Diesel pickups need a starter solenoid, an electromagnetic switch with one normally open circuit, to feed the intake air heater before a cold start. The engine controller works it and nobody touches it in use. It must open every time it is released, because a heater left on drains the battery and can start a fire. It hangs from a flat, earthed panel in the engine bay, among vibration and road spray, but is never immersed. The power cables arrive on the side away from the panel.

The maker is an ordinary vehicle-electrics firm. Its own shops and regular suppliers cover presswork, die casting, machining, plastics and rubber moulding, heading, welding, winding, springs, heat treatment, plating and catalogue parts.

| Item | Target or limit |
|---|---|
| Volume | 200,000 a year |
| Switched load | 95 A at 12 V |
| Duty | 30 s on, then at least 3 min off |
| Supply | up to 14.4 V; must pull in at 8.5 V |
| Controller output | 2 A at most |
| Air temperature | −30 to 60 °C |
| Shock | must not close by itself at 5 g |
| Size | 80 mm along the line of the mounting screws, 70 mm across it, 65 mm high |
| Mass | 250 g at most |
| Mounting | two M6 or 1/4 in screws at 54 to 58 mm centres |
| Power terminals | 5/16-24 UNF, for ring lugs 16 mm wide and up to 3 mm thick; 6 N m on the nut; 100 N sideways from the cable |
| Control terminals | two, 10-32 UNF, with 6 mm of thread free for the harness's lug and nut; 1.5 N m |
| Insulation | 500 V test from all live metal to the mounting |

# The design

## What the brief asks of the switch

1. **Three cases size it.** The contacts carry 95 A and must part even if lightly welded. The magnet must close them on 8.5 V, yet survive 30 s on 14.4 V. At 5 g the moving parts, about 20 g, push with 0.02 × 5 × 9.81 = 1.0 N, so the return spring must hold more than that.

## Two gaps on one line

2. **A sprung bridge closes onto two fixed studs.** The alternative is a hinged armature with one contact and a flexible braid. To open as far as two 1.6 mm gaps in series, one contact needs 3.2 mm, so with 0.7 mm overtravel and no leverage the magnet moves 3.9 mm, not 2.3 mm; leverage would cost force instead. Pull falls roughly with the square of the gap, to about a third. The braid would also have to flex while carrying 95 A.

3. **The bridge is 38 × 13.5 × 2 mm copper.** Beside its 5.2 mm hole it keeps (13.5 − 5.2) × 2 = 16.6 mm², or 5.7 A/mm². Bridge and studs carry domed silver tin oxide tips.

4. **Overtravel opens the contacts with a blow.** After the tips meet, the rod goes on 0.7 mm and compresses the contact spring from 5.7 to 9.6 N. On release the rod runs back those 0.7 mm, and its head then strikes the bridge off the studs through the insulating washer.

5. **The return spring gives 1.6 N at rest** (0.75 N/mm × 2.1 mm), which is 8 g on 20 g.

## Pull from 8.5 volts

6. **The coil has 882 turns of 0.355 mm wire.** The mean turn is 61.0 mm, so 53.8 m of wire gives 9.4 Ω and 15.4 W at 12 V. With 824 turns of 0.3 mm wire, 12.4 Ω, the relay could be 6.5 mm lower and would pull in at 7.5 V at 20 °C. But at 106 °C, which repeated use would bring, that coil would take 7.5 × (1 + 0.00393 × 86) = 10.0 V. Wire of 0.4 mm in the same space gives about 5.8 Ω and draws 2.5 A at 14.4 V, beyond the controller.

7. **The air gap is coned.** At rest the armature stands 2.3 mm off its stop, but only about 1.2 mm square to the cone's face. This raises the pull where it is weakest.

8. **The iron path is a drawn can, a headed pole and a flux washer.** The pole's 17 mm foot feeds the can's 1.2 mm floor through π × 17 × 1.2 = 64 mm²; without it the floor would have only 40 mm² at the 10.5 mm pole.

9. **The gap that releases the magnet is at the side.** The armature lands iron on iron in the pole. The 0.35 mm between its neck and the flux washer keeps remanence low against 12.9 N of springs.

## Live metal under an earthed bracket

10. **The housing is phenolic, with walls mostly 2 mm thick.** It does not creep under the stud nuts, or soften at hot contacts or under the soldering iron, as nylon would. A zinc die casting would need insulating bushes, and at roughly 16 cm³ would add about 85 g and pass 250 g.

11. **The rod is kept dead.** A nylon bushing lines the bridge's hole, and a 2 mm phenolic washer parts the bridge from the rod's head. Washer and head sink into wells 12.5 and 9 mm across, wide enough for their side play; if either landed on a rim, it could hold a contact open.

## Terminals that stay put

12. **The power studs are copper, 27.4 mm apart.** Their 11 mm square heads lie in pockets, so they cannot turn. Each has two jam nuts: one clamps the stud to the housing over a disc spring, and the lug sits between the two, so its clamping force bypasses the phenolic. A fin parts the lugs.

13. **The control studs lean out by 38°.** Upright, their nuts would clear the contact chamber only with the housing's end wall about 32.6 mm from the axis, not 29.1 mm, so flange, gasket and cover would all grow. Level studs would need a slide in the mould. Leaning hexagonal holes form between two straight-pull halves.

## A cover that is also the bracket

14. **One 1.5 mm steel pressing closes the housing and carries the ears.** Four tabs crimp under the solid flange. Screws instead would mean 800,000 a year, and threads or inserts in phenolic. The ears stand 0.2 mm above the dome, so they alone meet the panel.

15. **Moulded lands stop the cover 1 mm above the flange.** They set the squeeze of the 1.5 mm sponge gasket. A wave washer holds the magnet down with 40 N.

## Making the pieces

- **Housing:** injection moulded phenolic; 1° draft, straight pull.
- **Bobbin, bushing:** moulded PA6-GF30; the bobbin needs two slides.
- **Cover:** blanked and formed from DC01, slots pierced in the formed ears, zinc plated.
- **Can:** drawn twice, trimmed, pierced and notched, plated.
- **Flux washer, bridge:** stamped.
- **Pole, armature:** headed from C10C, drilled, plated.
- **Studs, push rod:** headed in copper or C260 brass; stud threads rolled, the rod's groove turned.
- **Springs:** coiled from 304 with closed ends.
- **Winding:** enamelled copper wire, wound on the bobbin.
- **Gasket:** cut with a steel-rule die.
- **Bought:** contact tips, nuts, disc and wave springs, insulating washer, M3 washer, clip, tape, label.

## Building it up

1. Braze the tips to the power studs and bridge.
2. Fit the studs from inside the housing; tighten their nuts.
3. Stake the pole into the can; wind and tape the bobbin.
4. Load the rod with insulating washer, bridge, bushing, contact spring, washer and clip.
5. Slide on can and pole, and press on the armature to a gauge, which sets the overtravel. Add coil and flux washer.
6. Drop in the return spring, lower the works as one, and solder the leads.
7. Add gasket, wave washer and cover; crimp the tabs.
8. Stick on the label and run on the outer nuts. Test pull-in, release, voltage drop and insulation.

## Check against the brief

| Target | Verdict |
|---|---|
| 200,000 a year | Met: every made piece has a volume process |
| 95 A | To be tested for heating; the least copper section is 16.6 mm² |
| Duty | To be tested. If no heat left the copper, 30 s at 14.4 V from 60 °C would add 31 K (573 J into 48 g). Repeated use is estimated at 60 + 46 × 12.4 ÷ 9.4 = 121 °C, where 46 K is the rise with the 0.3 mm wire |
| Pull-in at 8.5 V | To be tested, above all hot. The magnet needs an estimated 7.5 ÷ 12.4 × 824 = 498 ampere-turns, which take 498 ÷ 882 × 9.4 = 5.3 V at 20 °C. With the winding at 121 °C this becomes 5.3 × (1 + 0.00393 × 101) = 7.4 V |
| Air at −30 to 60 °C | To be tested; the 7.4 V for hot pull-in is reckoned in air at 60 °C |
| Controller, 2 A | 1.91 A at 14.4 V and −30 °C with the nominal 9.4 Ω. The limit allows no less than 7.2 ÷ 0.8035 = 9.0 Ω at 20 °C, so the tolerances of wire and winding must be worked out to keep above that |
| Opens on every release | **Missed if the contacts weld hard.** 12.9 N of springs stand against a remanence estimated at 0.5 N, which is to be tested, but a strong weld could still hold. Before the relay is sold, the heater's feed therefore needs a second break that doesn't rely on these contacts. Its kind, its place and what trips it have to be worked out with the truck's maker |
| Shock, 5 g | Met: 8 g, or 7 g after gravity's share when it hangs |
| Vibration | To be tested with cables on: ears could crack, nuts loosen and leads break at their posts |
| Size | Met: 71 × 63 × 64.5 mm, with 0.5 mm of height to spare |
| Mass | About 218 g estimated; to be weighed |
| Mounting | Met: 7.5 × 10.6 mm slots at 54.4 mm centres take 6.35 mm screws 50.2 to 58.6 mm apart |
| Power thread and lug | Met: 4.7 mm between inner nut and a flush outer nut; a 16 mm lug clears the spring seat's boss by 13.7 − 8 − 4.2 = 1.5 mm, and the studs point away from the panel |
| 6 N m | To be tested: about 100 MPa in the stud, which brazing may soften. Annealed copper yields at about 70 MPa, so the shank must be kept cool during brazing, or the stud made of a stronger copper alloy |
| 100 N sideways | To be tested: 750 N mm adds 26 MPa at the stud's thread root, on top of the nuts' clamping stress; ears and tabs carry the pull too |
| Control terminals | Thread met, 7 mm free; 1.5 N m to be tested |
| 500 V | To be tested. Wire to can is 0.78 mm, less with thick wire; the inner lead runs closer under the flux washer and relies on its sleeve |
| Spray | To be tested: the studs have no seals, and beside the can the cover's bends leave the gasket only a narrow band of full squeeze. If water gets in at the studs, they need seals; if at the gasket, the cover needs sealant. Neither is in the model |

The relay is not for continuous duty. Its pull also depends on how hard heading leaves the iron, so first samples must be measured. The model doesn't include the second break in the heater's feed.

design.py (build123d, millimetres) builds the pieces and their assembly, and ends with product, the parts list, where each made piece names the folder of its shop programs. Its other words: bodies: what moves as one, the first standing still; joins: how the copies of a body hold; joints: a tree, each at 0 in the pose drawn; flexible: thin and springy; stops: copies that meet at the end of a range; followers: pushed along until they touch; springs: their two ends; cables: drawn only; order: each copy with the way it comes from, and how far; show: about six seconds of the product at work; stands: false if it is held, hung or bolted down; mounted: what a wall, door or bench holds; set: formed after fitting; part_of: the larger machine; in_place: wound, tied or threaded where it sits; yearly: how many are made in a year; spec: the ratings, loads, sizes and flows of such a product.

FILE: design.py
"""Solenoid relay, 12 V, 95 A: a moulded cup, a crimped cover bracket, a plunger magnet and a bridge contact."""
from math import cos, radians, sin

from build123d import *


# Cover bracket
SHEET, COVER_TOP = 1.5, 59.5
COVER_L, COVER_W, COVER_R = 58, 35.6, 3.5
RING_H, RING_TOP_R, RING_FOOT_R = 1.2, 14.7, 16.1
DOME_H, DOME_TOP_R, DOME_FOOT_R, DOME_ROUND = 4.8, 6.7, 9.3, 2.6
EAR_H, EAR_W, EAR_R, EAR_FOOT_Y, EAR_KNEE_Y = 5, 28.6, 8.3, 18.6, 19.1
SLOT_Y, SLOT_L, SLOT_W = 27.2, 10.6, 7.5
TAB_X, TAB_Y, TAB_W, TAB_TIP_Y, TAB_R = 19.6, 18, 5.4, 16.5, 0.75
TAB_PLAY = 0.15  # of the open tabs in the flange's notches, each way
RELIEF_Y, RELIEF_END = 16.9, 16.6
LABEL_X, LABEL_L, LABEL_W, LABEL_T = -21.2, 12.7, 25.4, 0.1
GASKET_T, GASKET_W, GASKET_HOLE, GASKET_WEB = 1.5, 35, 30.8, 3.1
STOP_H, STOP_Y = 1, 16.2  # lands under the tabs, which hold the gasket's squeeze to a third
COVER_UNDER = COVER_TOP - SHEET
BEND_R = 1.8  # on the sheet's middle line

# Housing: phenolic, which neither creeps under the studs nor softens at the contacts or under the soldering iron
WALL, DRAFT, EDGE_R, BLEND_R = 2, 1, 0.5, 1
FLANGE_L, FLANGE_W, FLANGE_R, FLANGE_Z = 59, 37, 4.5, 53.5
FLANGE_TOP = COVER_UNDER - STOP_H
CRIMP_L, CRIMP_H, CRIMP_Y, CRIMP_Z = 9, 0.4, 16.1, 54.3
PIP_Y, PIP_D, PIP_H = 9.8, 4, 1.6
BLOCK_W, BLOCK_Z = 25, 46.3
BLOCK_END = 23.6
BARREL_D, BARREL_Z = 34, 30.3
STEP_D, STEP_Z = 26.6, 21.5
CHAMBER_L, CHAMBER_W, CHAMBER_Z = 45, 19, 15
PAD_L, PAD_W, PAD_R, PAD_Z = 10, 20.4, 0.8, 12
FIN_W, FIN_T = 15.4, 2.4
BORE_D, LEDGE_Z, DECK_Z, FLOOR_Z = 30.6, 32.2, 19.7, 17.5  # the studs' heads lie in pockets between deck and floor
BOSS_D, BOSS_Z, POCKET_D, POCKET_Z = 8.4, 9.2, 5.3, 11  # seat of the return spring
WELLS = ((12.5, FLOOR_Z), (9, 16.3))  # diameter and floor of the room for the insulating washer and the rod's head, with their side play
GUIDE_X, RIB_T, GUIDE_PLAY = 5.5, 1.8, 0.4  # ribs that guide the bridge and carry the can
STUD_PLAY = 0.2  # of the studs' shanks in their holes and of their square heads in their pockets

# Power studs: 5/16-24 UNF, jam nuts 1/2 in across flats. The thread runs on two pitches past the inner nut.
POWER_X, POWER_D, POWER_PITCH = 13.7, 7.94, 1.058
POWER_NUT_AF, POWER_NUT_H = 12.7, 4.76
HEAD_AF, HEAD_D, HEAD_H = 11, 13.2, 2.4  # square head with rounded corners
LOCK_OD, LOCK_ID, LOCK_T = 15, 8.2, 0.8  # disc spring, pressed flat
POWER_THREAD = (-FLOOR_Z, -POWER_PITCH)

COIL_X, COIL_Y, COIL_Z, LEAN = -25.9, 6.8, 49.4, 38
COIL_D, COIL_PITCH, COIL_OUT = 4.83, 0.794, 10.2
COIL_NUT_AF, COIL_NUT_H = 9.53, 3.2
SEAT_T, SQUARE_AF, SQUARE_D, SQUARE_H = 3.3, 7.6, 10, 2  # seat wall and square head
POST_D, POST_H = 2.4, 2.6  # the coil's lead is wrapped round this post and soldered
COIL_THREAD = (-SEAT_T - COIL_OUT, -COIL_PITCH)
SLOPE = Location((COIL_X, 0, COIL_Z), (0, LEAN, 0))
SEATS = [SLOPE * Location((0, y, 0)) for y in (-COIL_Y, COIL_Y)]

# Moving contact
GAP, OVERTRAVEL = 1.6, 0.7
TIP_D, TIP_H, TIP_DOME = 7, 0.8, 40  # silver tips on the studs and the bridge
BRIDGE_L, BRIDGE_W, BRIDGE_T, BRIDGE_HOLE = 38, 13.5, 2, 5.2
BUSH_D, BUSH_H, COLLAR_D, COLLAR_T, BUSH_NOSE = 4.8, 3.7, 11, 1, 1.2  # 3 mm of creepage from bridge to spring
INSULATOR_D, INSULATOR_BORE, INSULATOR_T = 10, 5.3, 2  # 3.5 mm of creepage outside, 2 mm in the covered bore
ROD_D, ROD_HOLE, ROD_HEAD_D, ROD_HEAD_H, CUP_D, CUP_H = 3, 3.2, 7, 1.8, 6, 0.6
WASHER_D, WASHER_T, CLIP_D, CLIP_T, GROOVE_D = 7, 0.5, 6, 0.6, 2.3  # ISO 7089 M3 and DIN 6799 2.3
CONTACT_SPRING = dict(wire=0.7, outer=6.4, active_coils=2, free_length=5.8, fitted_length=4.8)  # 5.7 N open, 9.6 N shut
STROKE = GAP + OVERTRAVEL
BRIDGE_Z = FLOOR_Z + HEAD_H + 2 * TIP_H + GAP
INSULATOR_Z = BRIDGE_Z - INSULATOR_T
ROD_Z = INSULATOR_Z - ROD_HEAD_H
BUSH_Z = BRIDGE_Z + BRIDGE_T
CONTACT_SPRING_Z = BUSH_Z + COLLAR_T
WASHER_Z = CONTACT_SPRING_Z + CONTACT_SPRING["fitted_length"]
CLIP_Z = WASHER_Z + WASHER_T
GROOVE = (CLIP_Z - ROD_Z - 0.05, CLIP_Z - ROD_Z + CLIP_T)
RETURN_SPRING = dict(wire=0.5, outer=5, active_coils=8, free_length=11, fitted_length=ROD_Z + CUP_H - POCKET_Z)  # 1.6 N open, 3.3 N shut

# The air gap between armature and flux washer is the residual gap that lets it drop out at about 2.8 V.
CAN_D, CAN_H, CAN_T, CAN_R, CAN_HOLE, NOTCH_W, NOTCH_H = 30.4, 25.7, 1.2, 2.4, 9.8, 10, 5.5
POLE_D, POLE_H, FOOT_D, FOOT_H = 10.5, 13.5, 17, 1.2  # the foot spreads the flux into the can
SPIGOT_D, SPIGOT_BORE, STAKE_D, STAKE_H, ROD_SINK = 9.6, 7.6, 11, 0.6, 4.4  # hollow spigot, rolled over, and lead-in for the rod
CONE_D, CONE_TIP_D, CONE_H, CONE_PLAY = 9.2, 6.7, 2.2, 0.1  # the cone in the pole raises the pull at rest
ARMATURE_D, ARMATURE_H, NECK_D = 10.2, 14.5, 9.2
RECESS_D, RECESS_H, KNURL_L = 2.95, 7, 6  # the armature is pressed on the rod's knurl to a gauge, which sets the overtravel
FLUX_D, FLUX_HOLE, FLUX_T, FLUX_SINK = 27.6, 9.9, 2, 0.6  # its countersink centres it on the bobbin
TUBE_D, TUBE_BORE, LIP_D = 12.4, 10.8, 9.4
CHEEK_D, CHEEK_T, CHEEK_EDGE, FORK_L, FORK_W, FORK_SLOT = 27.3, 1, 0.4, 23, 8, 2.6
TIE_X, TIE_W, TIE_L = -18, 1.6, 2.5  # posts on the fork's sides, clear of the wire as the bobbin spins; the winding's ends are tied off on them
WAVE_OD, WAVE_ID, WAVE_T, WAVE_H = 27.6, 23, 0.3, 1.4  # 3.4 free, 20 N/mm: holds the magnet on its ledge with 40 N
WIRE_D, ENAMEL_D, LAYERS, TURNS = 0.355, 0.39, 18, 49  # IEC 60317 grade 1, bare and over its enamel; 882 turns in all, 9.4 ohm
WINDING_D, TAPE_T = TUBE_D + 2 * LAYERS * ENAMEL_D, 0.15  # stands 0.8 clear of the can
POLE_Z = LEDGE_Z + CAN_T
ARMATURE_Z = POLE_Z + POLE_H - CONE_H + STROKE
ROD_L = ARMATURE_Z + KNURL_L - ROD_Z
WAVE_Z = COVER_UNDER + RING_H - WAVE_H
FLUX_Z = WAVE_Z - FLUX_T
BOBBIN_Z = POLE_Z + FOOT_H
WINDING_Z = BOBBIN_Z + CHEEK_T
WINDING_H = FLUX_Z - CHEEK_T - WINDING_Z
SHOULDER_H = FLUX_Z - CHEEK_T - ARMATURE_Z

UP = (Align.CENTER, Align.CENTER, Align.MIN)
DOWN = (Align.CENTER, Align.CENTER, Align.MAX)


def sheet_section(points, radius):
    """The section of the cover's sheet about a middle line with rounded bends."""
    with BuildSketch() as section:
        with BuildLine():
            FilletPolyline(*points, radius=radius)
        trace(line_width=SHEET)
    return section.sketch


def dish(reach):
    """The cover's plate with ring step and dome, as a disc. Its underside lies on z = 0."""
    mid = SHEET / 2
    line = [(0, mid + DOME_H), (DOME_TOP_R, mid + DOME_H), (DOME_FOOT_R, mid + RING_H), (RING_TOP_R, mid + RING_H), (RING_FOOT_R, mid), (reach, mid)]
    with BuildPart() as disc:
        with BuildSketch(Plane.XZ):
            add(sheet_section(line, [DOME_ROUND, BEND_R, BEND_R, BEND_R]))
        revolve(axis=Axis.Z)
    return disc.part


def ear_line(reach):
    return [(RELIEF_Y, SHEET / 2), (EAR_FOOT_Y, SHEET / 2), (EAR_KNEE_Y, SHEET / 2 + EAR_H), (reach, SHEET / 2 + EAR_H)]


def tab_line(crimped):
    """A tab hangs straight until it is crimped under the flange."""
    play = 0 if crimped else TAB_PLAY
    side, under, bend = TAB_Y + SHEET / 2 + 0.04 + play, CRIMP_Z - COVER_UNDER - SHEET / 2, TAB_R + SHEET / 2
    hook = side - 2 * play - TAB_TIP_Y - (2 - radians(90)) * bend
    end = [(side, under), (TAB_TIP_Y, under)] if crimped else [(side, under - hook)]
    return [(RELIEF_Y, SHEET / 2), (side, SHEET / 2), *end]


def make_cover(crimped=True):
    """The plate's underside lies on z = 0. The ring step bears on the wave washer."""
    relief = TAB_X - TAB_W / 2 - EAR_W / 2
    with BuildPart() as ear:
        with BuildSketch(Plane.YZ):
            add(sheet_section(ear_line(SLOT_Y + 2 * EAR_R), BEND_R))
        extrude(amount=EAR_W, both=True)
        with BuildSketch():
            with BuildLine():
                CenterArc((0, SLOT_Y), EAR_R, 0, 180)
                Polyline((EAR_W / 2, EAR_KNEE_Y + 1), (EAR_W / 2, 0), (-EAR_W / 2, 0), (-EAR_W / 2, EAR_KNEE_Y + 1))
            make_hull()
            with Locations((0, SLOT_Y)):
                SlotOverall(SLOT_L, SLOT_W, rotation=90, mode=Mode.SUBTRACT)
        extrude(amount=2 * EAR_H, mode=Mode.INTERSECT)
    with BuildPart() as tab:
        with BuildSketch(Plane.YZ):
            add(sheet_section(tab_line(crimped), TAB_R + SHEET / 2))
        extrude(amount=TAB_W / 2, both=True)
    with BuildPart() as cover:
        add(dish(COVER_L))
        with BuildSketch():
            RectangleRounded(COVER_L, COVER_W, COVER_R)
            with GridLocations(0, 2 * RELIEF_Y + 4, 1, 2):
                Rectangle(EAR_W, 4, mode=Mode.SUBTRACT)
            with GridLocations(2 * TAB_X, 2 * RELIEF_Y + 4, 2, 2):
                Rectangle(TAB_W, 4, mode=Mode.SUBTRACT)
            with GridLocations(EAR_W + relief, 2 * RELIEF_END + 4, 2, 2):
                SlotOverall(4, relief, rotation=90, mode=Mode.SUBTRACT)
        extrude(amount=2 * DOME_H, mode=Mode.INTERSECT)
        with PolarLocations(0, 2):
            add(ear.part)
            with Locations((-TAB_X, 0), (TAB_X, 0)):
                add(tab.part)
    return cover.part


def make_label():
    with BuildPart() as label:
        with BuildSketch(), Locations((LABEL_X, 0)):
            RectangleRounded(LABEL_L, LABEL_W, 2)
        extrude(amount=DOME_H)
        with Locations((0, 0, LABEL_T)):
            add(dish(COVER_L), mode=Mode.INTERSECT)
        add(dish(COVER_L), mode=Mode.SUBTRACT)
    return label.part


def gasket_corners():
    """The gasket's outline as [x, y, radius]: notched round the lands, and wider beside the can."""
    side, notch, half = GASKET_W / 2, STOP_Y - 0.2, TAB_W / 2 + 0.3
    quarter = [(COVER_L / 2, side, COVER_R), (TAB_X + half, side, 0.5), (TAB_X + half, notch, 0.5), (TAB_X - half, notch, 0.5), (TAB_X - half, side, 0.5),
               (7, side, 3), (3, GASKET_HOLE / 2 + GASKET_WEB, 3)]
    upper = quarter + [(-x, y, r) for x, y, r in reversed(quarter)]
    return upper + [(-x, -y, r) for x, y, r in upper]


def make_gasket():
    corners = gasket_corners()
    with BuildPart() as gasket:
        with BuildSketch() as outline:
            Polygon(*[(x, y) for x, y, _ in corners], align=None)
            for x, y, radius in corners:
                fillet(outline.vertices().sort_by_distance((x, y, 0))[0], radius)
            Circle(GASKET_HOLE / 2, mode=Mode.SUBTRACT)
        extrude(amount=GASKET_T)
    return gasket.part


def square_head(flats, diameter):
    """The outline of a stud's head, and of its pocket."""
    with BuildSketch() as outline:
        Rectangle(flats, flats)
        Circle(diameter / 2, mode=Mode.INTERSECT)
    return outline.sketch


def housing_body():
    """The outside of the housing. The fin's tip lies on z = 0."""
    with BuildPart() as body:
        for diameter, z in ((BARREL_D, BARREL_Z), (STEP_D, STEP_Z)):
            with BuildSketch(Plane.XY.offset(z)):
                Circle(diameter / 2)
            extrude(amount=FLANGE_Z - z, taper=-DRAFT)
            fillet(body.edges().group_by(Axis.Z)[0], 0.8)
        with BuildSketch(Plane.XY.offset(CHAMBER_Z)):
            SlotOverall(CHAMBER_L, CHAMBER_W)
        extrude(amount=FLANGE_Z - CHAMBER_Z, taper=-DRAFT)
        fillet(body.edges(Select.NEW).filter_by_position(Axis.Z, CHAMBER_Z, FLANGE_Z - 1), BLEND_R)
        fillet(body.edges().group_by(Axis.Z)[0], EDGE_R)
        with BuildSketch(Plane.XY.offset(PAD_Z)):
            RectangleRounded(PAD_L, PAD_W, PAD_R)
        extrude(amount=STEP_Z - PAD_Z + 1, taper=-DRAFT)
        fillet(body.edges().group_by(Axis.Z)[0], EDGE_R)
        with Locations((0, 0, BOSS_Z)):
            Cone(BOSS_D / 2, BOSS_D / 2 + 0.2, PAD_Z - BOSS_Z, align=UP)
        with BuildSketch():
            RectangleRounded(FIN_T, FIN_W, 1)
        extrude(amount=CHAMBER_Z, taper=-DRAFT)
        fillet(body.edges().group_by(Axis.Z)[0], 0.7)
    with BuildPart() as top:
        with BuildSketch(Plane.XY.offset(BLOCK_Z)), Locations((BLOCK_END, 0)):
            RectangleRounded(BLOCK_END + FLANGE_L / 2 - 0.5, BLOCK_W, 0.6, align=(Align.MAX, Align.CENTER))
        extrude(amount=FLANGE_Z - BLOCK_Z, taper=-DRAFT)
        split(bisect_by=Plane(SLOPE), keep=Keep.TOP)
        with BuildSketch(Plane.XY.offset(FLANGE_Z)):
            RectangleRounded(FLANGE_L, FLANGE_W, FLANGE_R)
        extrude(amount=FLANGE_TOP - FLANGE_Z, taper=-DRAFT)
        with Locations((PIP_D / 2 - 0.6 - FLANGE_L / 2, 0, FLANGE_TOP)), GridLocations(0, 2 * PIP_Y, 1, 2):
            Cone(PIP_D / 2 - 0.3, PIP_D / 2, PIP_H, align=DOWN)
        # Each tab lies in a notch, which locates the cover, and is crimped round two bevels: a land above, a seat below.
        tabs, out = (Plane.YZ.offset(-TAB_X), Plane.YZ.offset(TAB_X)), FLANGE_W / 2 + 1
        with BuildSketch(*tabs):
            Polygon((STOP_Y, FLANGE_TOP), (TAB_Y, FLANGE_TOP), (TAB_Y, COVER_UNDER - TAB_R), (TAB_Y - TAB_R, COVER_UNDER), (STOP_Y, COVER_UNDER), align=None)
            mirror(about=Plane.YZ)
        extrude(amount=TAB_W / 2, both=True)
        with BuildSketch(*tabs):
            Polygon((CRIMP_Y, FLANGE_Z), (out, FLANGE_Z), (out, FLANGE_TOP), (TAB_Y, FLANGE_TOP), (TAB_Y, CRIMP_Z + TAB_R), (TAB_Y - TAB_R, CRIMP_Z),
                    (CRIMP_Y, CRIMP_Z), align=None)
            mirror(about=Plane.YZ)
        extrude(amount=TAB_W / 2 + TAB_PLAY, both=True, mode=Mode.SUBTRACT)
        with Locations((0, 0, FLANGE_Z)), GridLocations(2 * TAB_X, CRIMP_Y + out, 2, 2):
            Box(CRIMP_L, out - CRIMP_Y, CRIMP_H, align=UP, mode=Mode.SUBTRACT)
    return body.part + top.part


def housing_room():
    """A tub for the coil studs, the can's bore, the contact chamber with the heads' pockets, and the spring's seat."""
    with BuildPart() as room:
        with BuildSketch(Plane.XY.offset(BLOCK_Z + WALL)), Locations((BLOCK_END - WALL, 0)):
            RectangleRounded(BLOCK_END + FLANGE_L / 2 - 2 * WALL - 0.2, 2 * COIL_Y + SQUARE_AF + STUD_PLAY / 2, 0.5, align=(Align.MAX, Align.CENTER))
        extrude(amount=FLANGE_TOP - BLOCK_Z, taper=-DRAFT)
        split(bisect_by=Plane(SLOPE).offset(SEAT_T), keep=Keep.TOP)
        # A ridge between the coil studs' heads keys them against the tub's walls. The gabled rib on it takes the bobbin's fork.
        with Locations(SLOPE):
            Box(2 * SQUARE_AF, 2 * COIL_Y - SQUARE_AF - STUD_PLAY, SEAT_T + SQUARE_H, align=UP, mode=Mode.SUBTRACT)
        with BuildSketch(Plane.YZ.offset(TIE_X)):
            Polygon((0, BLOCK_Z), (RIB_T / 2 + 0.2, BLOCK_Z), (RIB_T / 2, FLUX_Z), (0.25, FLANGE_TOP), (0, FLANGE_TOP), align=None)
            mirror(about=Plane.YZ)
        extrude(amount=-FLANGE_L / 2, mode=Mode.SUBTRACT)
        for diameter, z, top in ((BORE_D, LEDGE_Z, FLANGE_TOP), (STEP_D - 2 * WALL, STEP_Z + WALL, LEDGE_Z)):
            with BuildSketch(Plane.XY.offset(z)):
                Circle(diameter / 2)
            extrude(amount=top - z, taper=-DRAFT)
            fillet(room.edges().group_by(Axis.Z)[0], EDGE_R)
        with BuildSketch(Plane.XY.offset(DECK_Z)):
            SlotOverall(CHAMBER_L - 2 * WALL, CHAMBER_W - 2 * WALL)
        extrude(amount=FLANGE_TOP - DECK_Z, taper=-DRAFT)
        fillet(room.edges().group_by(Axis.Z)[0], EDGE_R)
        with BuildSketch(Plane.XY.offset(PAD_Z + WALL)):
            RectangleRounded(PAD_L - 2 * WALL, PAD_W - 2 * WALL, PAD_R)
        extrude(amount=STEP_Z - PAD_Z + 1, taper=-DRAFT)
        fillet(room.edges().group_by(Axis.Z)[0], EDGE_R)
        for diameter, z in (*WELLS, (POCKET_D, POCKET_Z)):
            with BuildSketch(Plane.XY.offset(z)):
                Circle(diameter / 2)
            extrude(amount=DECK_Z - z, taper=-DRAFT)
        with BuildSketch(Plane.XY.offset(FLOOR_Z)), GridLocations(2 * POWER_X, 0, 2, 1):
            add(square_head(HEAD_AF + STUD_PLAY, HEAD_D + STUD_PLAY))
        extrude(amount=DECK_Z + EDGE_R - FLOOR_Z)
        with Locations((0, 0, CHAMBER_Z)), GridLocations(2 * POWER_X, 0, 2, 1):
            Cylinder((POWER_D + STUD_PLAY) / 2, FLOOR_Z - CHAMBER_Z, align=UP)
        with BuildSketch(Plane.XY.offset(LEDGE_Z)), GridLocations(2 * GUIDE_X, BRIDGE_W + 2 * GUIDE_PLAY + 6.2, 2, 2):
            Rectangle(RIB_T, 6)
        extrude(amount=DECK_Z - LEDGE_Z, taper=-DRAFT, mode=Mode.SUBTRACT)
    return room.part


def coil_hole():
    """A hexagon with upright sides, so that the mould's two halves form the leaning hole between them."""
    with BuildPart() as hole:
        with BuildSketch():
            RegularPolygon((COIL_D + STUD_PLAY) / 2, 6, major_radius=False)
        extrude(amount=SEAT_T)
    return hole.part


def make_housing():
    with BuildPart() as housing:
        add(housing_body())
        add(housing_room(), mode=Mode.SUBTRACT)
        with Locations(*SEATS):
            add(coil_hole(), mode=Mode.SUBTRACT)
    return housing.part


def make_power_stud():
    """The head's underside lies on z = 0; its top carries the fixed contact tip."""
    with BuildPart() as stud:
        extrude(square_head(HEAD_AF, HEAD_D), amount=HEAD_H)
        Cylinder(POWER_D / 2, FLOOR_Z, align=DOWN)
        chamfer(stud.edges().sort_by(Axis.Z)[0], 0.8)
    return stud.part


def make_coil_stud():
    """The head's underside lies on z = 0."""
    with BuildPart() as stud:
        extrude(square_head(SQUARE_AF, SQUARE_D), amount=SQUARE_H)
        Cylinder(POST_D / 2, SQUARE_H + POST_H, align=UP)
        Cylinder(COIL_D / 2, SEAT_T + COIL_OUT, align=DOWN)
        chamfer(stud.edges().sort_by(Axis.Z)[0], 0.5)
    return stud.part


def make_tip():
    with BuildPart() as tip:
        with BuildSketch(Plane.XZ):
            Rectangle(TIP_D / 2, TIP_H, align=Align.MIN)
            with Locations((0, TIP_H - TIP_DOME)):
                Circle(TIP_DOME, mode=Mode.INTERSECT)
        revolve(axis=Axis.Z)
    return tip.part


def make_nut(flats, height, thread):
    bevel = 0.06 * flats
    with BuildPart() as nut:
        with BuildSketch():
            RegularPolygon(flats / 2, 6, major_radius=False)
        extrude(amount=height)
        with BuildSketch(Plane.XZ):
            Polygon((thread / 2, 0), (0.49 * flats, 0), (0.59 * flats, bevel), (0.59 * flats, height - bevel), (0.49 * flats, height), (thread / 2, height), align=None)
        revolve(axis=Axis.Z, mode=Mode.INTERSECT)
    return nut.part


def make_ring(outer, bore, height):
    """Washers, coil springs and the taped winding."""
    with BuildPart() as ring:
        with BuildSketch():
            Circle(outer / 2)
            Circle(bore / 2, mode=Mode.SUBTRACT)
        extrude(amount=height)
    return ring.part


def make_spring(spring):
    return make_ring(spring["outer"], spring["outer"] - 2 * spring["wire"], spring["fitted_length"])


def make_clip():
    with BuildPart() as clip:
        with BuildSketch():
            Circle(CLIP_D / 2)
            Circle(GROOVE_D / 2, mode=Mode.SUBTRACT)
            Rectangle(CLIP_D, 1.94, align=(Align.MIN, Align.CENTER), mode=Mode.SUBTRACT)
        extrude(amount=CLIP_T)
    return clip.part

def make_rod():
    with BuildPart() as rod:
        Cylinder(ROD_HEAD_D / 2, ROD_HEAD_H, align=UP)
        Cylinder(ROD_D / 2, ROD_L, align=UP)
        chamfer(rod.edges().sort_by(Axis.Z)[-1], 0.3)
        Cone(CUP_D / 2, POCKET_D / 2, CUP_H, align=UP, mode=Mode.SUBTRACT)
        with Locations((0, 0, GROOVE[0])):
            add(make_ring(2 * ROD_D, GROOVE_D, GROOVE[1] - GROOVE[0]), mode=Mode.SUBTRACT)
    return rod.part

def make_bushing():
    """Its collar lies on z = 0, on the bridge. The tube passes through bridge and insulating washer; the nose centres the spring."""
    with BuildPart() as bushing:
        Cylinder(COLLAR_D / 2, COLLAR_T, align=UP)
        Cylinder(BUSH_D / 2, COLLAR_T + BUSH_NOSE, align=UP)
        Cone(BUSH_D / 2, BUSH_D / 2 + 0.06, BUSH_H, align=DOWN)
        Hole(ROD_HOLE / 2)
    return bushing.part


def make_bridge():
    with BuildPart() as bridge:
        with BuildSketch():
            SlotOverall(BRIDGE_L, BRIDGE_W)
            Circle(BRIDGE_HOLE / 2, mode=Mode.SUBTRACT)
        extrude(amount=BRIDGE_T)
    return bridge.part


def make_can():
    with BuildPart() as can:
        Cylinder(CAN_D / 2, CAN_H, align=UP)
        fillet(can.edges().sort_by(Axis.Z)[0], CAN_R + CAN_T)
        offset(amount=-CAN_T, openings=can.faces().sort_by(Axis.Z)[-1])
        Hole(CAN_HOLE / 2)
        with BuildSketch(Plane.YZ), Locations((0, CAN_H)):  # way out for the leads
            RectangleRounded(NOTCH_W, 2 * NOTCH_H, 1)
        extrude(amount=-CAN_D, mode=Mode.SUBTRACT)
    return can.part


def make_pole(staked=True):
    """Its foot stands on z = 0, on the can's floor."""
    tail = STAKE_H * (STAKE_D**2 - SPIGOT_BORE**2) / (SPIGOT_D**2 - SPIGOT_BORE**2)
    with BuildPart() as pole:
        Cylinder(FOOT_D / 2, FOOT_H, align=UP)
        Cylinder(POLE_D / 2, POLE_H, align=UP)
        chamfer(pole.edges().sort_by(Axis.Z)[-1], 0.2)
        with Locations((0, 0, POLE_H)):
            Cone(CONE_TIP_D / 2, CONE_D / 2, CONE_H, align=DOWN, mode=Mode.SUBTRACT)
        Cylinder(SPIGOT_D / 2, CAN_T, align=DOWN)
        with Locations((0, 0, -CAN_T)):
            Cylinder(*((STAKE_D / 2, STAKE_H) if staked else (SPIGOT_D / 2, tail)), align=DOWN)
        Cylinder(SPIGOT_BORE / 2, CAN_T + tail, align=DOWN, mode=Mode.SUBTRACT)
        with Locations(Plane.XY.reverse()):
            CounterSinkHole(ROD_HOLE / 2, ROD_SINK / 2, counter_sink_angle=90)
    return pole.part


def make_armature():
    """The cone's tip lies on z = 0. The shoulder stops on the bobbin's lip; the neck runs through lip and flux washer."""
    with BuildPart() as armature:
        with Locations((0, 0, CONE_H)):
            Cone((CONE_TIP_D - CONE_PLAY) / 2, (CONE_D - CONE_PLAY) / 2, CONE_H, align=DOWN)
            Cylinder(ARMATURE_D / 2, SHOULDER_H - CONE_H, align=UP)
            Cylinder(NECK_D / 2, ARMATURE_H - CONE_H, align=UP)
        chamfer(armature.edges().sort_by(Axis.Z)[-1], 0.5)
        Cylinder(RECESS_D / 2, RECESS_H, align=UP, mode=Mode.SUBTRACT)
    return armature.part


def make_bobbin():
    """It stands on z = 0, on the pole's foot. The lip guides and stops the armature, and its cone centres the flux washer."""
    high, sink = FLUX_Z - BOBBIN_Z, FLUX_HOLE / 2 + FLUX_SINK - 0.05
    tube, cheek, thin = TUBE_D / 2, CHEEK_D / 2, CHEEK_T - 0.15
    with BuildPart() as bobbin:
        with BuildSketch(Plane.XZ):
            Polygon((TUBE_BORE / 2, 0), (cheek - CHEEK_EDGE, 0), (cheek, CHEEK_EDGE), (cheek, thin), (tube, CHEEK_T),
                    (tube, high - CHEEK_T), (cheek, high - thin), (cheek, high), (sink, high), (sink - CHEEK_EDGE, high + CHEEK_EDGE),
                    (LIP_D / 2, high + CHEEK_EDGE), (LIP_D / 2, high - CHEEK_T), (TUBE_BORE / 2 - 0.15, high - CHEEK_T), align=None)
        revolve(axis=Axis.Z)
        # The fork keys the bobbin to can and housing; its slot takes the winding's inner lead.
        with BuildSketch(Plane.XY.offset(high)):
            with Locations((-tube - 1, 0)):
                RectangleRounded(FORK_L - tube - 1, FORK_W, 1, align=(Align.MAX, Align.CENTER))
            with Locations((TIE_X, 0)):
                Rectangle(TIE_W, FORK_W + 2 * TIE_L)
        extrude(amount=-thin)
        with BuildSketch(Plane.XY.offset(high)), Locations((-tube - 0.3, 0)):
            SlotOverall(FORK_L, FORK_SLOT, align=(Align.MAX, Align.CENTER))
        extrude(amount=-CHEEK_T, mode=Mode.SUBTRACT)
    return bobbin.part


def make_wave_washer():
    wave, turns = (WAVE_H - WAVE_T) / 2, [radians(10 * i) for i in range(36)]
    rims = [Edge.make_spline([(d / 2 * cos(a), d / 2 * sin(a), wave + wave * cos(3 * a)) for a in turns], periodic=True) for d in (WAVE_ID, WAVE_OD)]
    with BuildPart() as washer:
        extrude(Face.make_surface_from_curves(*rims), amount=WAVE_T, dir=(0, 0, 1))
    return washer.part


def make_winding():
    return make_ring(WINDING_D, TUBE_D, WINDING_H)


def make_flux_washer():
    with BuildPart() as washer:
        add(make_ring(FLUX_D, FLUX_HOLE, FLUX_T))
        Cone(FLUX_HOLE / 2 + FLUX_SINK, FLUX_HOLE / 2, FLUX_SINK, align=UP, mode=Mode.SUBTRACT)
    return washer.part


if __name__ == "__main__":
    power_stud, coil_stud, tip, lock_washer = make_power_stud(), make_coil_stud(), make_tip(), make_ring(LOCK_OD, LOCK_ID, LOCK_T)
    power_nut, coil_nut = make_nut(POWER_NUT_AF, POWER_NUT_H, POWER_D), make_nut(COIL_NUT_AF, COIL_NUT_H, COIL_D)
    nut_z = CHAMBER_Z - LOCK_T - POWER_NUT_H
    assembly = Compound(children=[
        Location() * make_housing(),  # Housing-1
        Location((0, 0, COVER_UNDER)) * make_cover(),  # Cover bracket-1
        Location((0, 0, COVER_UNDER)) * make_label(),  # Label-1
        Location((0, 0, COVER_UNDER - GASKET_T)) * make_gasket(),  # Gasket-1
        *[Location((x, 0, FLOOR_Z)) * power_stud for x in (-POWER_X, POWER_X)],  # Power stud
        *[Location((x, 0, FLOOR_Z + HEAD_H)) * tip for x in (-POWER_X, POWER_X)],  # Contact tip
        *[Location((x, 0, BRIDGE_Z), (180, 0, 0)) * tip for x in (-POWER_X, POWER_X)],  # Contact tip
        *[Location((x, 0, CHAMBER_Z - LOCK_T)) * lock_washer for x in (-POWER_X, POWER_X)],  # Lock washer
        *[Location((x, 0, nut_z), turn) * power_nut for x, turn in ((-POWER_X, 47), (POWER_X, 20))],  # Power nut
        *[Location((x, 0, nut_z - POWER_NUT_H), turn) * power_nut for x, turn in ((-POWER_X, 25), (POWER_X, 5))],  # Power nut
        *[seat * Location((0, 0, SEAT_T)) * coil_stud for seat in SEATS],  # Coil stud
        *[seat * Location((0, 0, -COIL_NUT_H), 40) * coil_nut for seat in SEATS],  # Coil nut
        Location((0, 0, POCKET_Z)) * make_spring(RETURN_SPRING),  # Return spring-1
        Location((0, 0, ROD_Z)) * make_rod(),  # Push rod-1
        Location((0, 0, BUSH_Z)) * make_bushing(),  # Bushing-1
        Location((0, 0, BRIDGE_Z)) * make_bridge(),  # Bridge-1
        Location((0, 0, INSULATOR_Z)) * make_ring(INSULATOR_D, INSULATOR_BORE, INSULATOR_T),  # Insulating washer-1
        Location((0, 0, CONTACT_SPRING_Z)) * make_spring(CONTACT_SPRING),  # Contact spring-1
        Location((0, 0, WASHER_Z)) * make_ring(WASHER_D, ROD_HOLE, WASHER_T),  # Seat washer-1
        Location((0, 0, CLIP_Z)) * make_clip(),  # Clip-1
        Location((0, 0, LEDGE_Z)) * make_can(),  # Can-1
        Location((0, 0, POLE_Z)) * make_pole(),  # Pole-1
        Location((0, 0, WAVE_Z)) * make_wave_washer(),  # Wave washer-1
        Location((0, 0, BOBBIN_Z)) * make_bobbin(),  # Bobbin-1
        Location((0, 0, WINDING_Z)) * make_winding(),  # Winding-1
        Location((0, 0, WINDING_Z)) * make_ring(WINDING_D + 2 * TAPE_T, WINDING_D, WINDING_H),  # Coil tape-1
        Location((0, 0, ARMATURE_Z)) * make_armature(),  # Armature-1
        Location((0, 0, FLUX_Z)) * make_flux_washer(),  # Flux washer-1
    ])

ABOVE, BELOW = [0, 0, 1], [0, 0, -1]
INWARD = [sin(radians(LEAN)), 0, cos(radians(LEAN))]
OUTWARD = [-v for v in INWARD]


def thread(d, pitch, z0, z1, male=False):
    return [{"male": male, "d": d, "pitch": pitch, "from": [0, 0, z0], "to": [0, 0, z1]}]


def lead(seat, tie_z, *route):
    """An end of the winding: out through the can's notch, round a post of the bobbin, and on to the post of a coil stud."""
    side, post = seat.position.Y / COIL_Y, (seat * Location((0, 0, SEAT_T + SQUARE_H + POST_H / 2))).position
    tie = [TIE_X, side * (FORK_W + TIE_L) / 2, tie_z]
    end = [post.X, post.Y - side * POST_D / 2, post.Z]
    return {"d": 0.8, "finish": "copper", "through": [*(["frame", point, [-1, 0, 0]] for point in route), ["frame", tie, [-1, side, 0]], ["frame", end, [-1, 0, 0]]]}


product = {
    "name": "Solenoid relay, 12 V, 95 A",
    "yearly": 200000,
    "part_of": "diesel engine's intake air heater",
    "stands": False,
    "mounted": ["Cover bracket-1"],
    "pieces": {
        "Housing": {"folder": "housing", "material": "bakelite", "finish": "#2e2c2c plastic"},
        "Cover bracket": {"folder": "cover_bracket", "material": "steel DC01", "finish": "zinc steel", "set": True},
        "Label": {"bought": "self-adhesive label 25 x 13, polyester film", "material": "PET", "finish": "#a8a8ac plastic", "grams": 0.04},
        "Gasket": {"folder": "gasket", "material": "foam", "finish": "black rubber"},  # closed-cell NBR sponge
        "Power stud": {"folder": "power_stud", "material": "copper", "finish": "copper", "threads": thread(POWER_D, POWER_PITCH, *POWER_THREAD, True)},
        "Contact tip": {"bought": "contact tip 7 x 0.8, domed R40, braze-backed, 100 A", "material": "silver tin oxide 88/12, bonded to copper", "finish": "silver", "grams": 0.27},
        "Lock washer": {"bought": "disc spring washer 15 x 8.2 x 0.8, 1.2 free, 1200 N", "material": "spring steel", "finish": "zinc steel", "grams": 0.8},
        "Power nut": {"bought": "hexagon jam nut 5/16-24 UNF, ASME B18.2.2", "material": "zinc steel", "finish": "zinc steel", "grams": 3.4, "threads": thread(POWER_D, POWER_PITCH, 0, POWER_NUT_H)},
        "Coil stud": {"folder": "coil_stud", "material": "brass C260", "finish": "brass", "threads": thread(COIL_D, COIL_PITCH, *COIL_THREAD, True)},
        "Coil nut": {"bought": "hexagon nut 10-32 UNF, ASME B18.6.3", "material": "zinc steel", "finish": "zinc steel", "grams": 1.5, "threads": thread(COIL_D, COIL_PITCH, 0, COIL_NUT_H)},
        "Return spring": {"folder": "return_spring", "material": "stainless steel 304", "finish": "stainless steel"},
        "Push rod": {"folder": "push_rod", "material": "brass C260", "finish": "brass"},
        "Bushing": {"folder": "bushing", "material": "PA6-GF30 V0", "finish": "#e8e2d0 plastic"},
        "Bridge": {"folder": "bridge", "material": "copper", "finish": "copper"},
        "Insulating washer": {"bought": "insulating washer M5, 5.3 x 10 x 2", "material": "phenolic laminate", "finish": "#7a4a24 plastic", "grams": 0.15},
        "Contact spring": {"folder": "contact_spring", "material": "stainless steel 304", "finish": "stainless steel"},
        "Seat washer": {"bought": "ISO7089 M3"},
        "Clip": {"bought": "DIN6799 2.3"},
        "Can": {"folder": "can", "material": "steel DC01", "finish": "zinc steel"},
        "Pole": {"folder": "pole", "material": "cold-heading steel C10C", "finish": "zinc steel", "set": True},
        "Wave washer": {"bought": "wave spring washer for bearing 6001, 27.6 x 23 x 0.3, 40 N", "material": "spring steel", "finish": "bright steel", "grams": 0.43, "flexible": True},
        "Bobbin": {"folder": "bobbin", "material": "PA6-GF30 V0", "finish": "#e8e2d0 plastic"},
        "Winding": {"folder": "winding", "material": "copper", "finish": "copper"},  # the wire is enamelled, class 180
        "Coil tape": {"bought": "glass-reinforced polyester insulating tape, class 155, 19 wide", "material": "PET", "finish": "yellow plastic", "grams": 0.3, "flexible": True},
        "Armature": {"folder": "armature", "material": "cold-heading steel C10C", "finish": "zinc steel"},
        "Flux washer": {"folder": "flux_washer", "material": "steel DC01", "finish": "zinc steel"},
    },
    # Bushing and washers lie loose on the rod; the contact spring keeps them on their seats
    "bodies": {"frame": ["Housing-1"], "plunger": ["Armature-1", "Push rod-1", "Insulating washer-1", "Seat washer-1", "Clip-1"],
               "bridge": ["Bridge-1", "Contact tip-3", "Contact tip-4", "Bushing-1"]},
    "joins": [
        ["Cover bracket-1", "Housing-1", "stake"],  # four tabs are crimped round the flange
        # The tips are hard-soldered (resistance-brazed) with the silver filler on their backs.
        *[[f"Contact tip-{n}", carrier, "solder"] for n, carrier in enumerate(("Power stud-1", "Power stud-2", "Bridge-1", "Bridge-1"), 1)],
        ["Pole-1", "Can-1", "stake"],
        ["Push rod-1", "Armature-1", "press"],
        ["Label-1", "Cover bracket-1", "glue"],
        ["Coil tape-1", "Winding-1", "glue"],
    ],
    "joints": [
        {"name": "pull", "type": "slide", "on": "frame", "moves": "plunger", "at": [0, 0, ARMATURE_Z], "axis": BELOW, "range": [0, STROKE]},
        {"name": "overtravel", "type": "slide", "on": "plunger", "moves": "bridge", "at": [0, 0, BRIDGE_Z], "axis": ABOVE, "range": [0, OVERTRAVEL]},
    ],
    "followers": [{"joint": "overtravel", "between": ["Contact tip-3", "Contact tip-1"], "toward": -1}],
    "stops": [{"joint": "pull", "at": 0, "between": ["Armature-1", "Bobbin-1"]}, {"joint": "pull", "at": STROKE, "between": ["Armature-1", "Pole-1"]},
              {"joint": "overtravel", "at": 0, "between": ["Bridge-1", "Insulating washer-1"]}],
    "springs": [{"copy": "Return spring-1", "from": ["frame", [0, 0, POCKET_Z]], "to": ["plunger", [0, 0, ROD_Z + CUP_H]]},
                {"copy": "Contact spring-1", "from": ["bridge", [0, 0, CONTACT_SPRING_Z]], "to": ["plunger", [0, 0, WASHER_Z]]}],
    # The leads are the winding's own ends, sleeved, and wrapped and soldered on the studs' posts before the cover goes on
    "cables": [lead(SEATS[0], FLUX_Z + 0.4, [-TUBE_D / 2 - 0.9, 0, FLUX_Z - 0.7], [-FLUX_D / 2, 0, FLUX_Z - 0.4], [TIE_X + TIE_W, 0, FLUX_Z + 0.4]),
               lead(SEATS[1], FLUX_Z - 1.3, [WIRE_D - WINDING_D / 2, 1.5, FLUX_Z - 2])],
    "order": [
        {"put": ["Housing-1"]},
        *[{"group": f"terminal {n}", "steps": [{"put": [f"Power stud-{n}"]}, {"put": [f"Contact tip-{n}"], "from": ABOVE, "travel": 10}]} for n in (1, 2)],
        *[{"put": [f"@terminal {n}"], "from": ABOVE, "travel": 62} for n in (1, 2)],
        {"put": ["Lock washer-1", "Lock washer-2"], "from": BELOW, "travel": 20},
        {"put": ["Power nut-1", "Power nut-2"], "from": BELOW, "travel": 20},
        {"put": ["Coil stud-1", "Coil stud-2"], "from": INWARD, "travel": 30},
        {"put": ["Coil nut-1", "Coil nut-2"], "from": OUTWARD, "travel": 20},
        {"put": ["Return spring-1"], "from": ABOVE, "travel": 52},
        {"group": "contact", "steps": [{"put": ["Bridge-1"]}, {"put": ["Contact tip-3", "Contact tip-4"], "from": BELOW, "travel": 10}]},
        {"group": "yoke", "steps": [{"put": ["Can-1"]}, {"put": ["Pole-1"], "from": ABOVE, "travel": 32}]},
        {"group": "coil", "steps": [{"put": ["Bobbin-1"]}, {"put": ["Winding-1"], "in_place": "wound"}, {"put": ["Coil tape-1"], "in_place": "wound"}]},
        # The works are built up on the rod, in plain sight, and go into the housing as one.
        {"group": "works", "steps": [
            {"put": ["Push rod-1"]},
            *[{"put": [copy], "from": ABOVE, "travel": 37} for copy in ("Insulating washer-1", "@contact", "Bushing-1", "Contact spring-1", "Seat washer-1")],
            {"put": ["Clip-1"], "from": [-1, 0, 0], "travel": 25},
            *[{"put": [copy], "from": ABOVE, "travel": 32} for copy in ("@yoke", "Armature-1", "@coil", "Flux washer-1")]]},
        {"put": ["@works"], "from": ABOVE, "travel": 47},
        *[{"put": [copy], "from": ABOVE, "travel": 15} for copy in ("Gasket-1", "Wave washer-1", "Cover bracket-1", "Label-1")],
        {"put": ["Power nut-3", "Power nut-4"], "from": BELOW, "travel": 15},
    ],
    "show": [{"move": {"pull": value}, "seconds": seconds} for value, seconds in ((STROKE, 1), (STROKE, 1), (0, 1), (STROKE, 1), (STROKE, 1), (0, 1))],
    "spec": {"volts": 12, "watts": 15.4, "size": [63, 71, 64.5], "mates": [["Power stud-1", "5/16-24"], ["Coil stud-1", "10-32"]],
             "loads": [{"on": "Power stud-1", "newtons": 100, "way": way, "at": [-POWER_X, 0, CHAMBER_Z / 2]} for way in ([0, 1, 0], [-1, 0, 0])]},
}
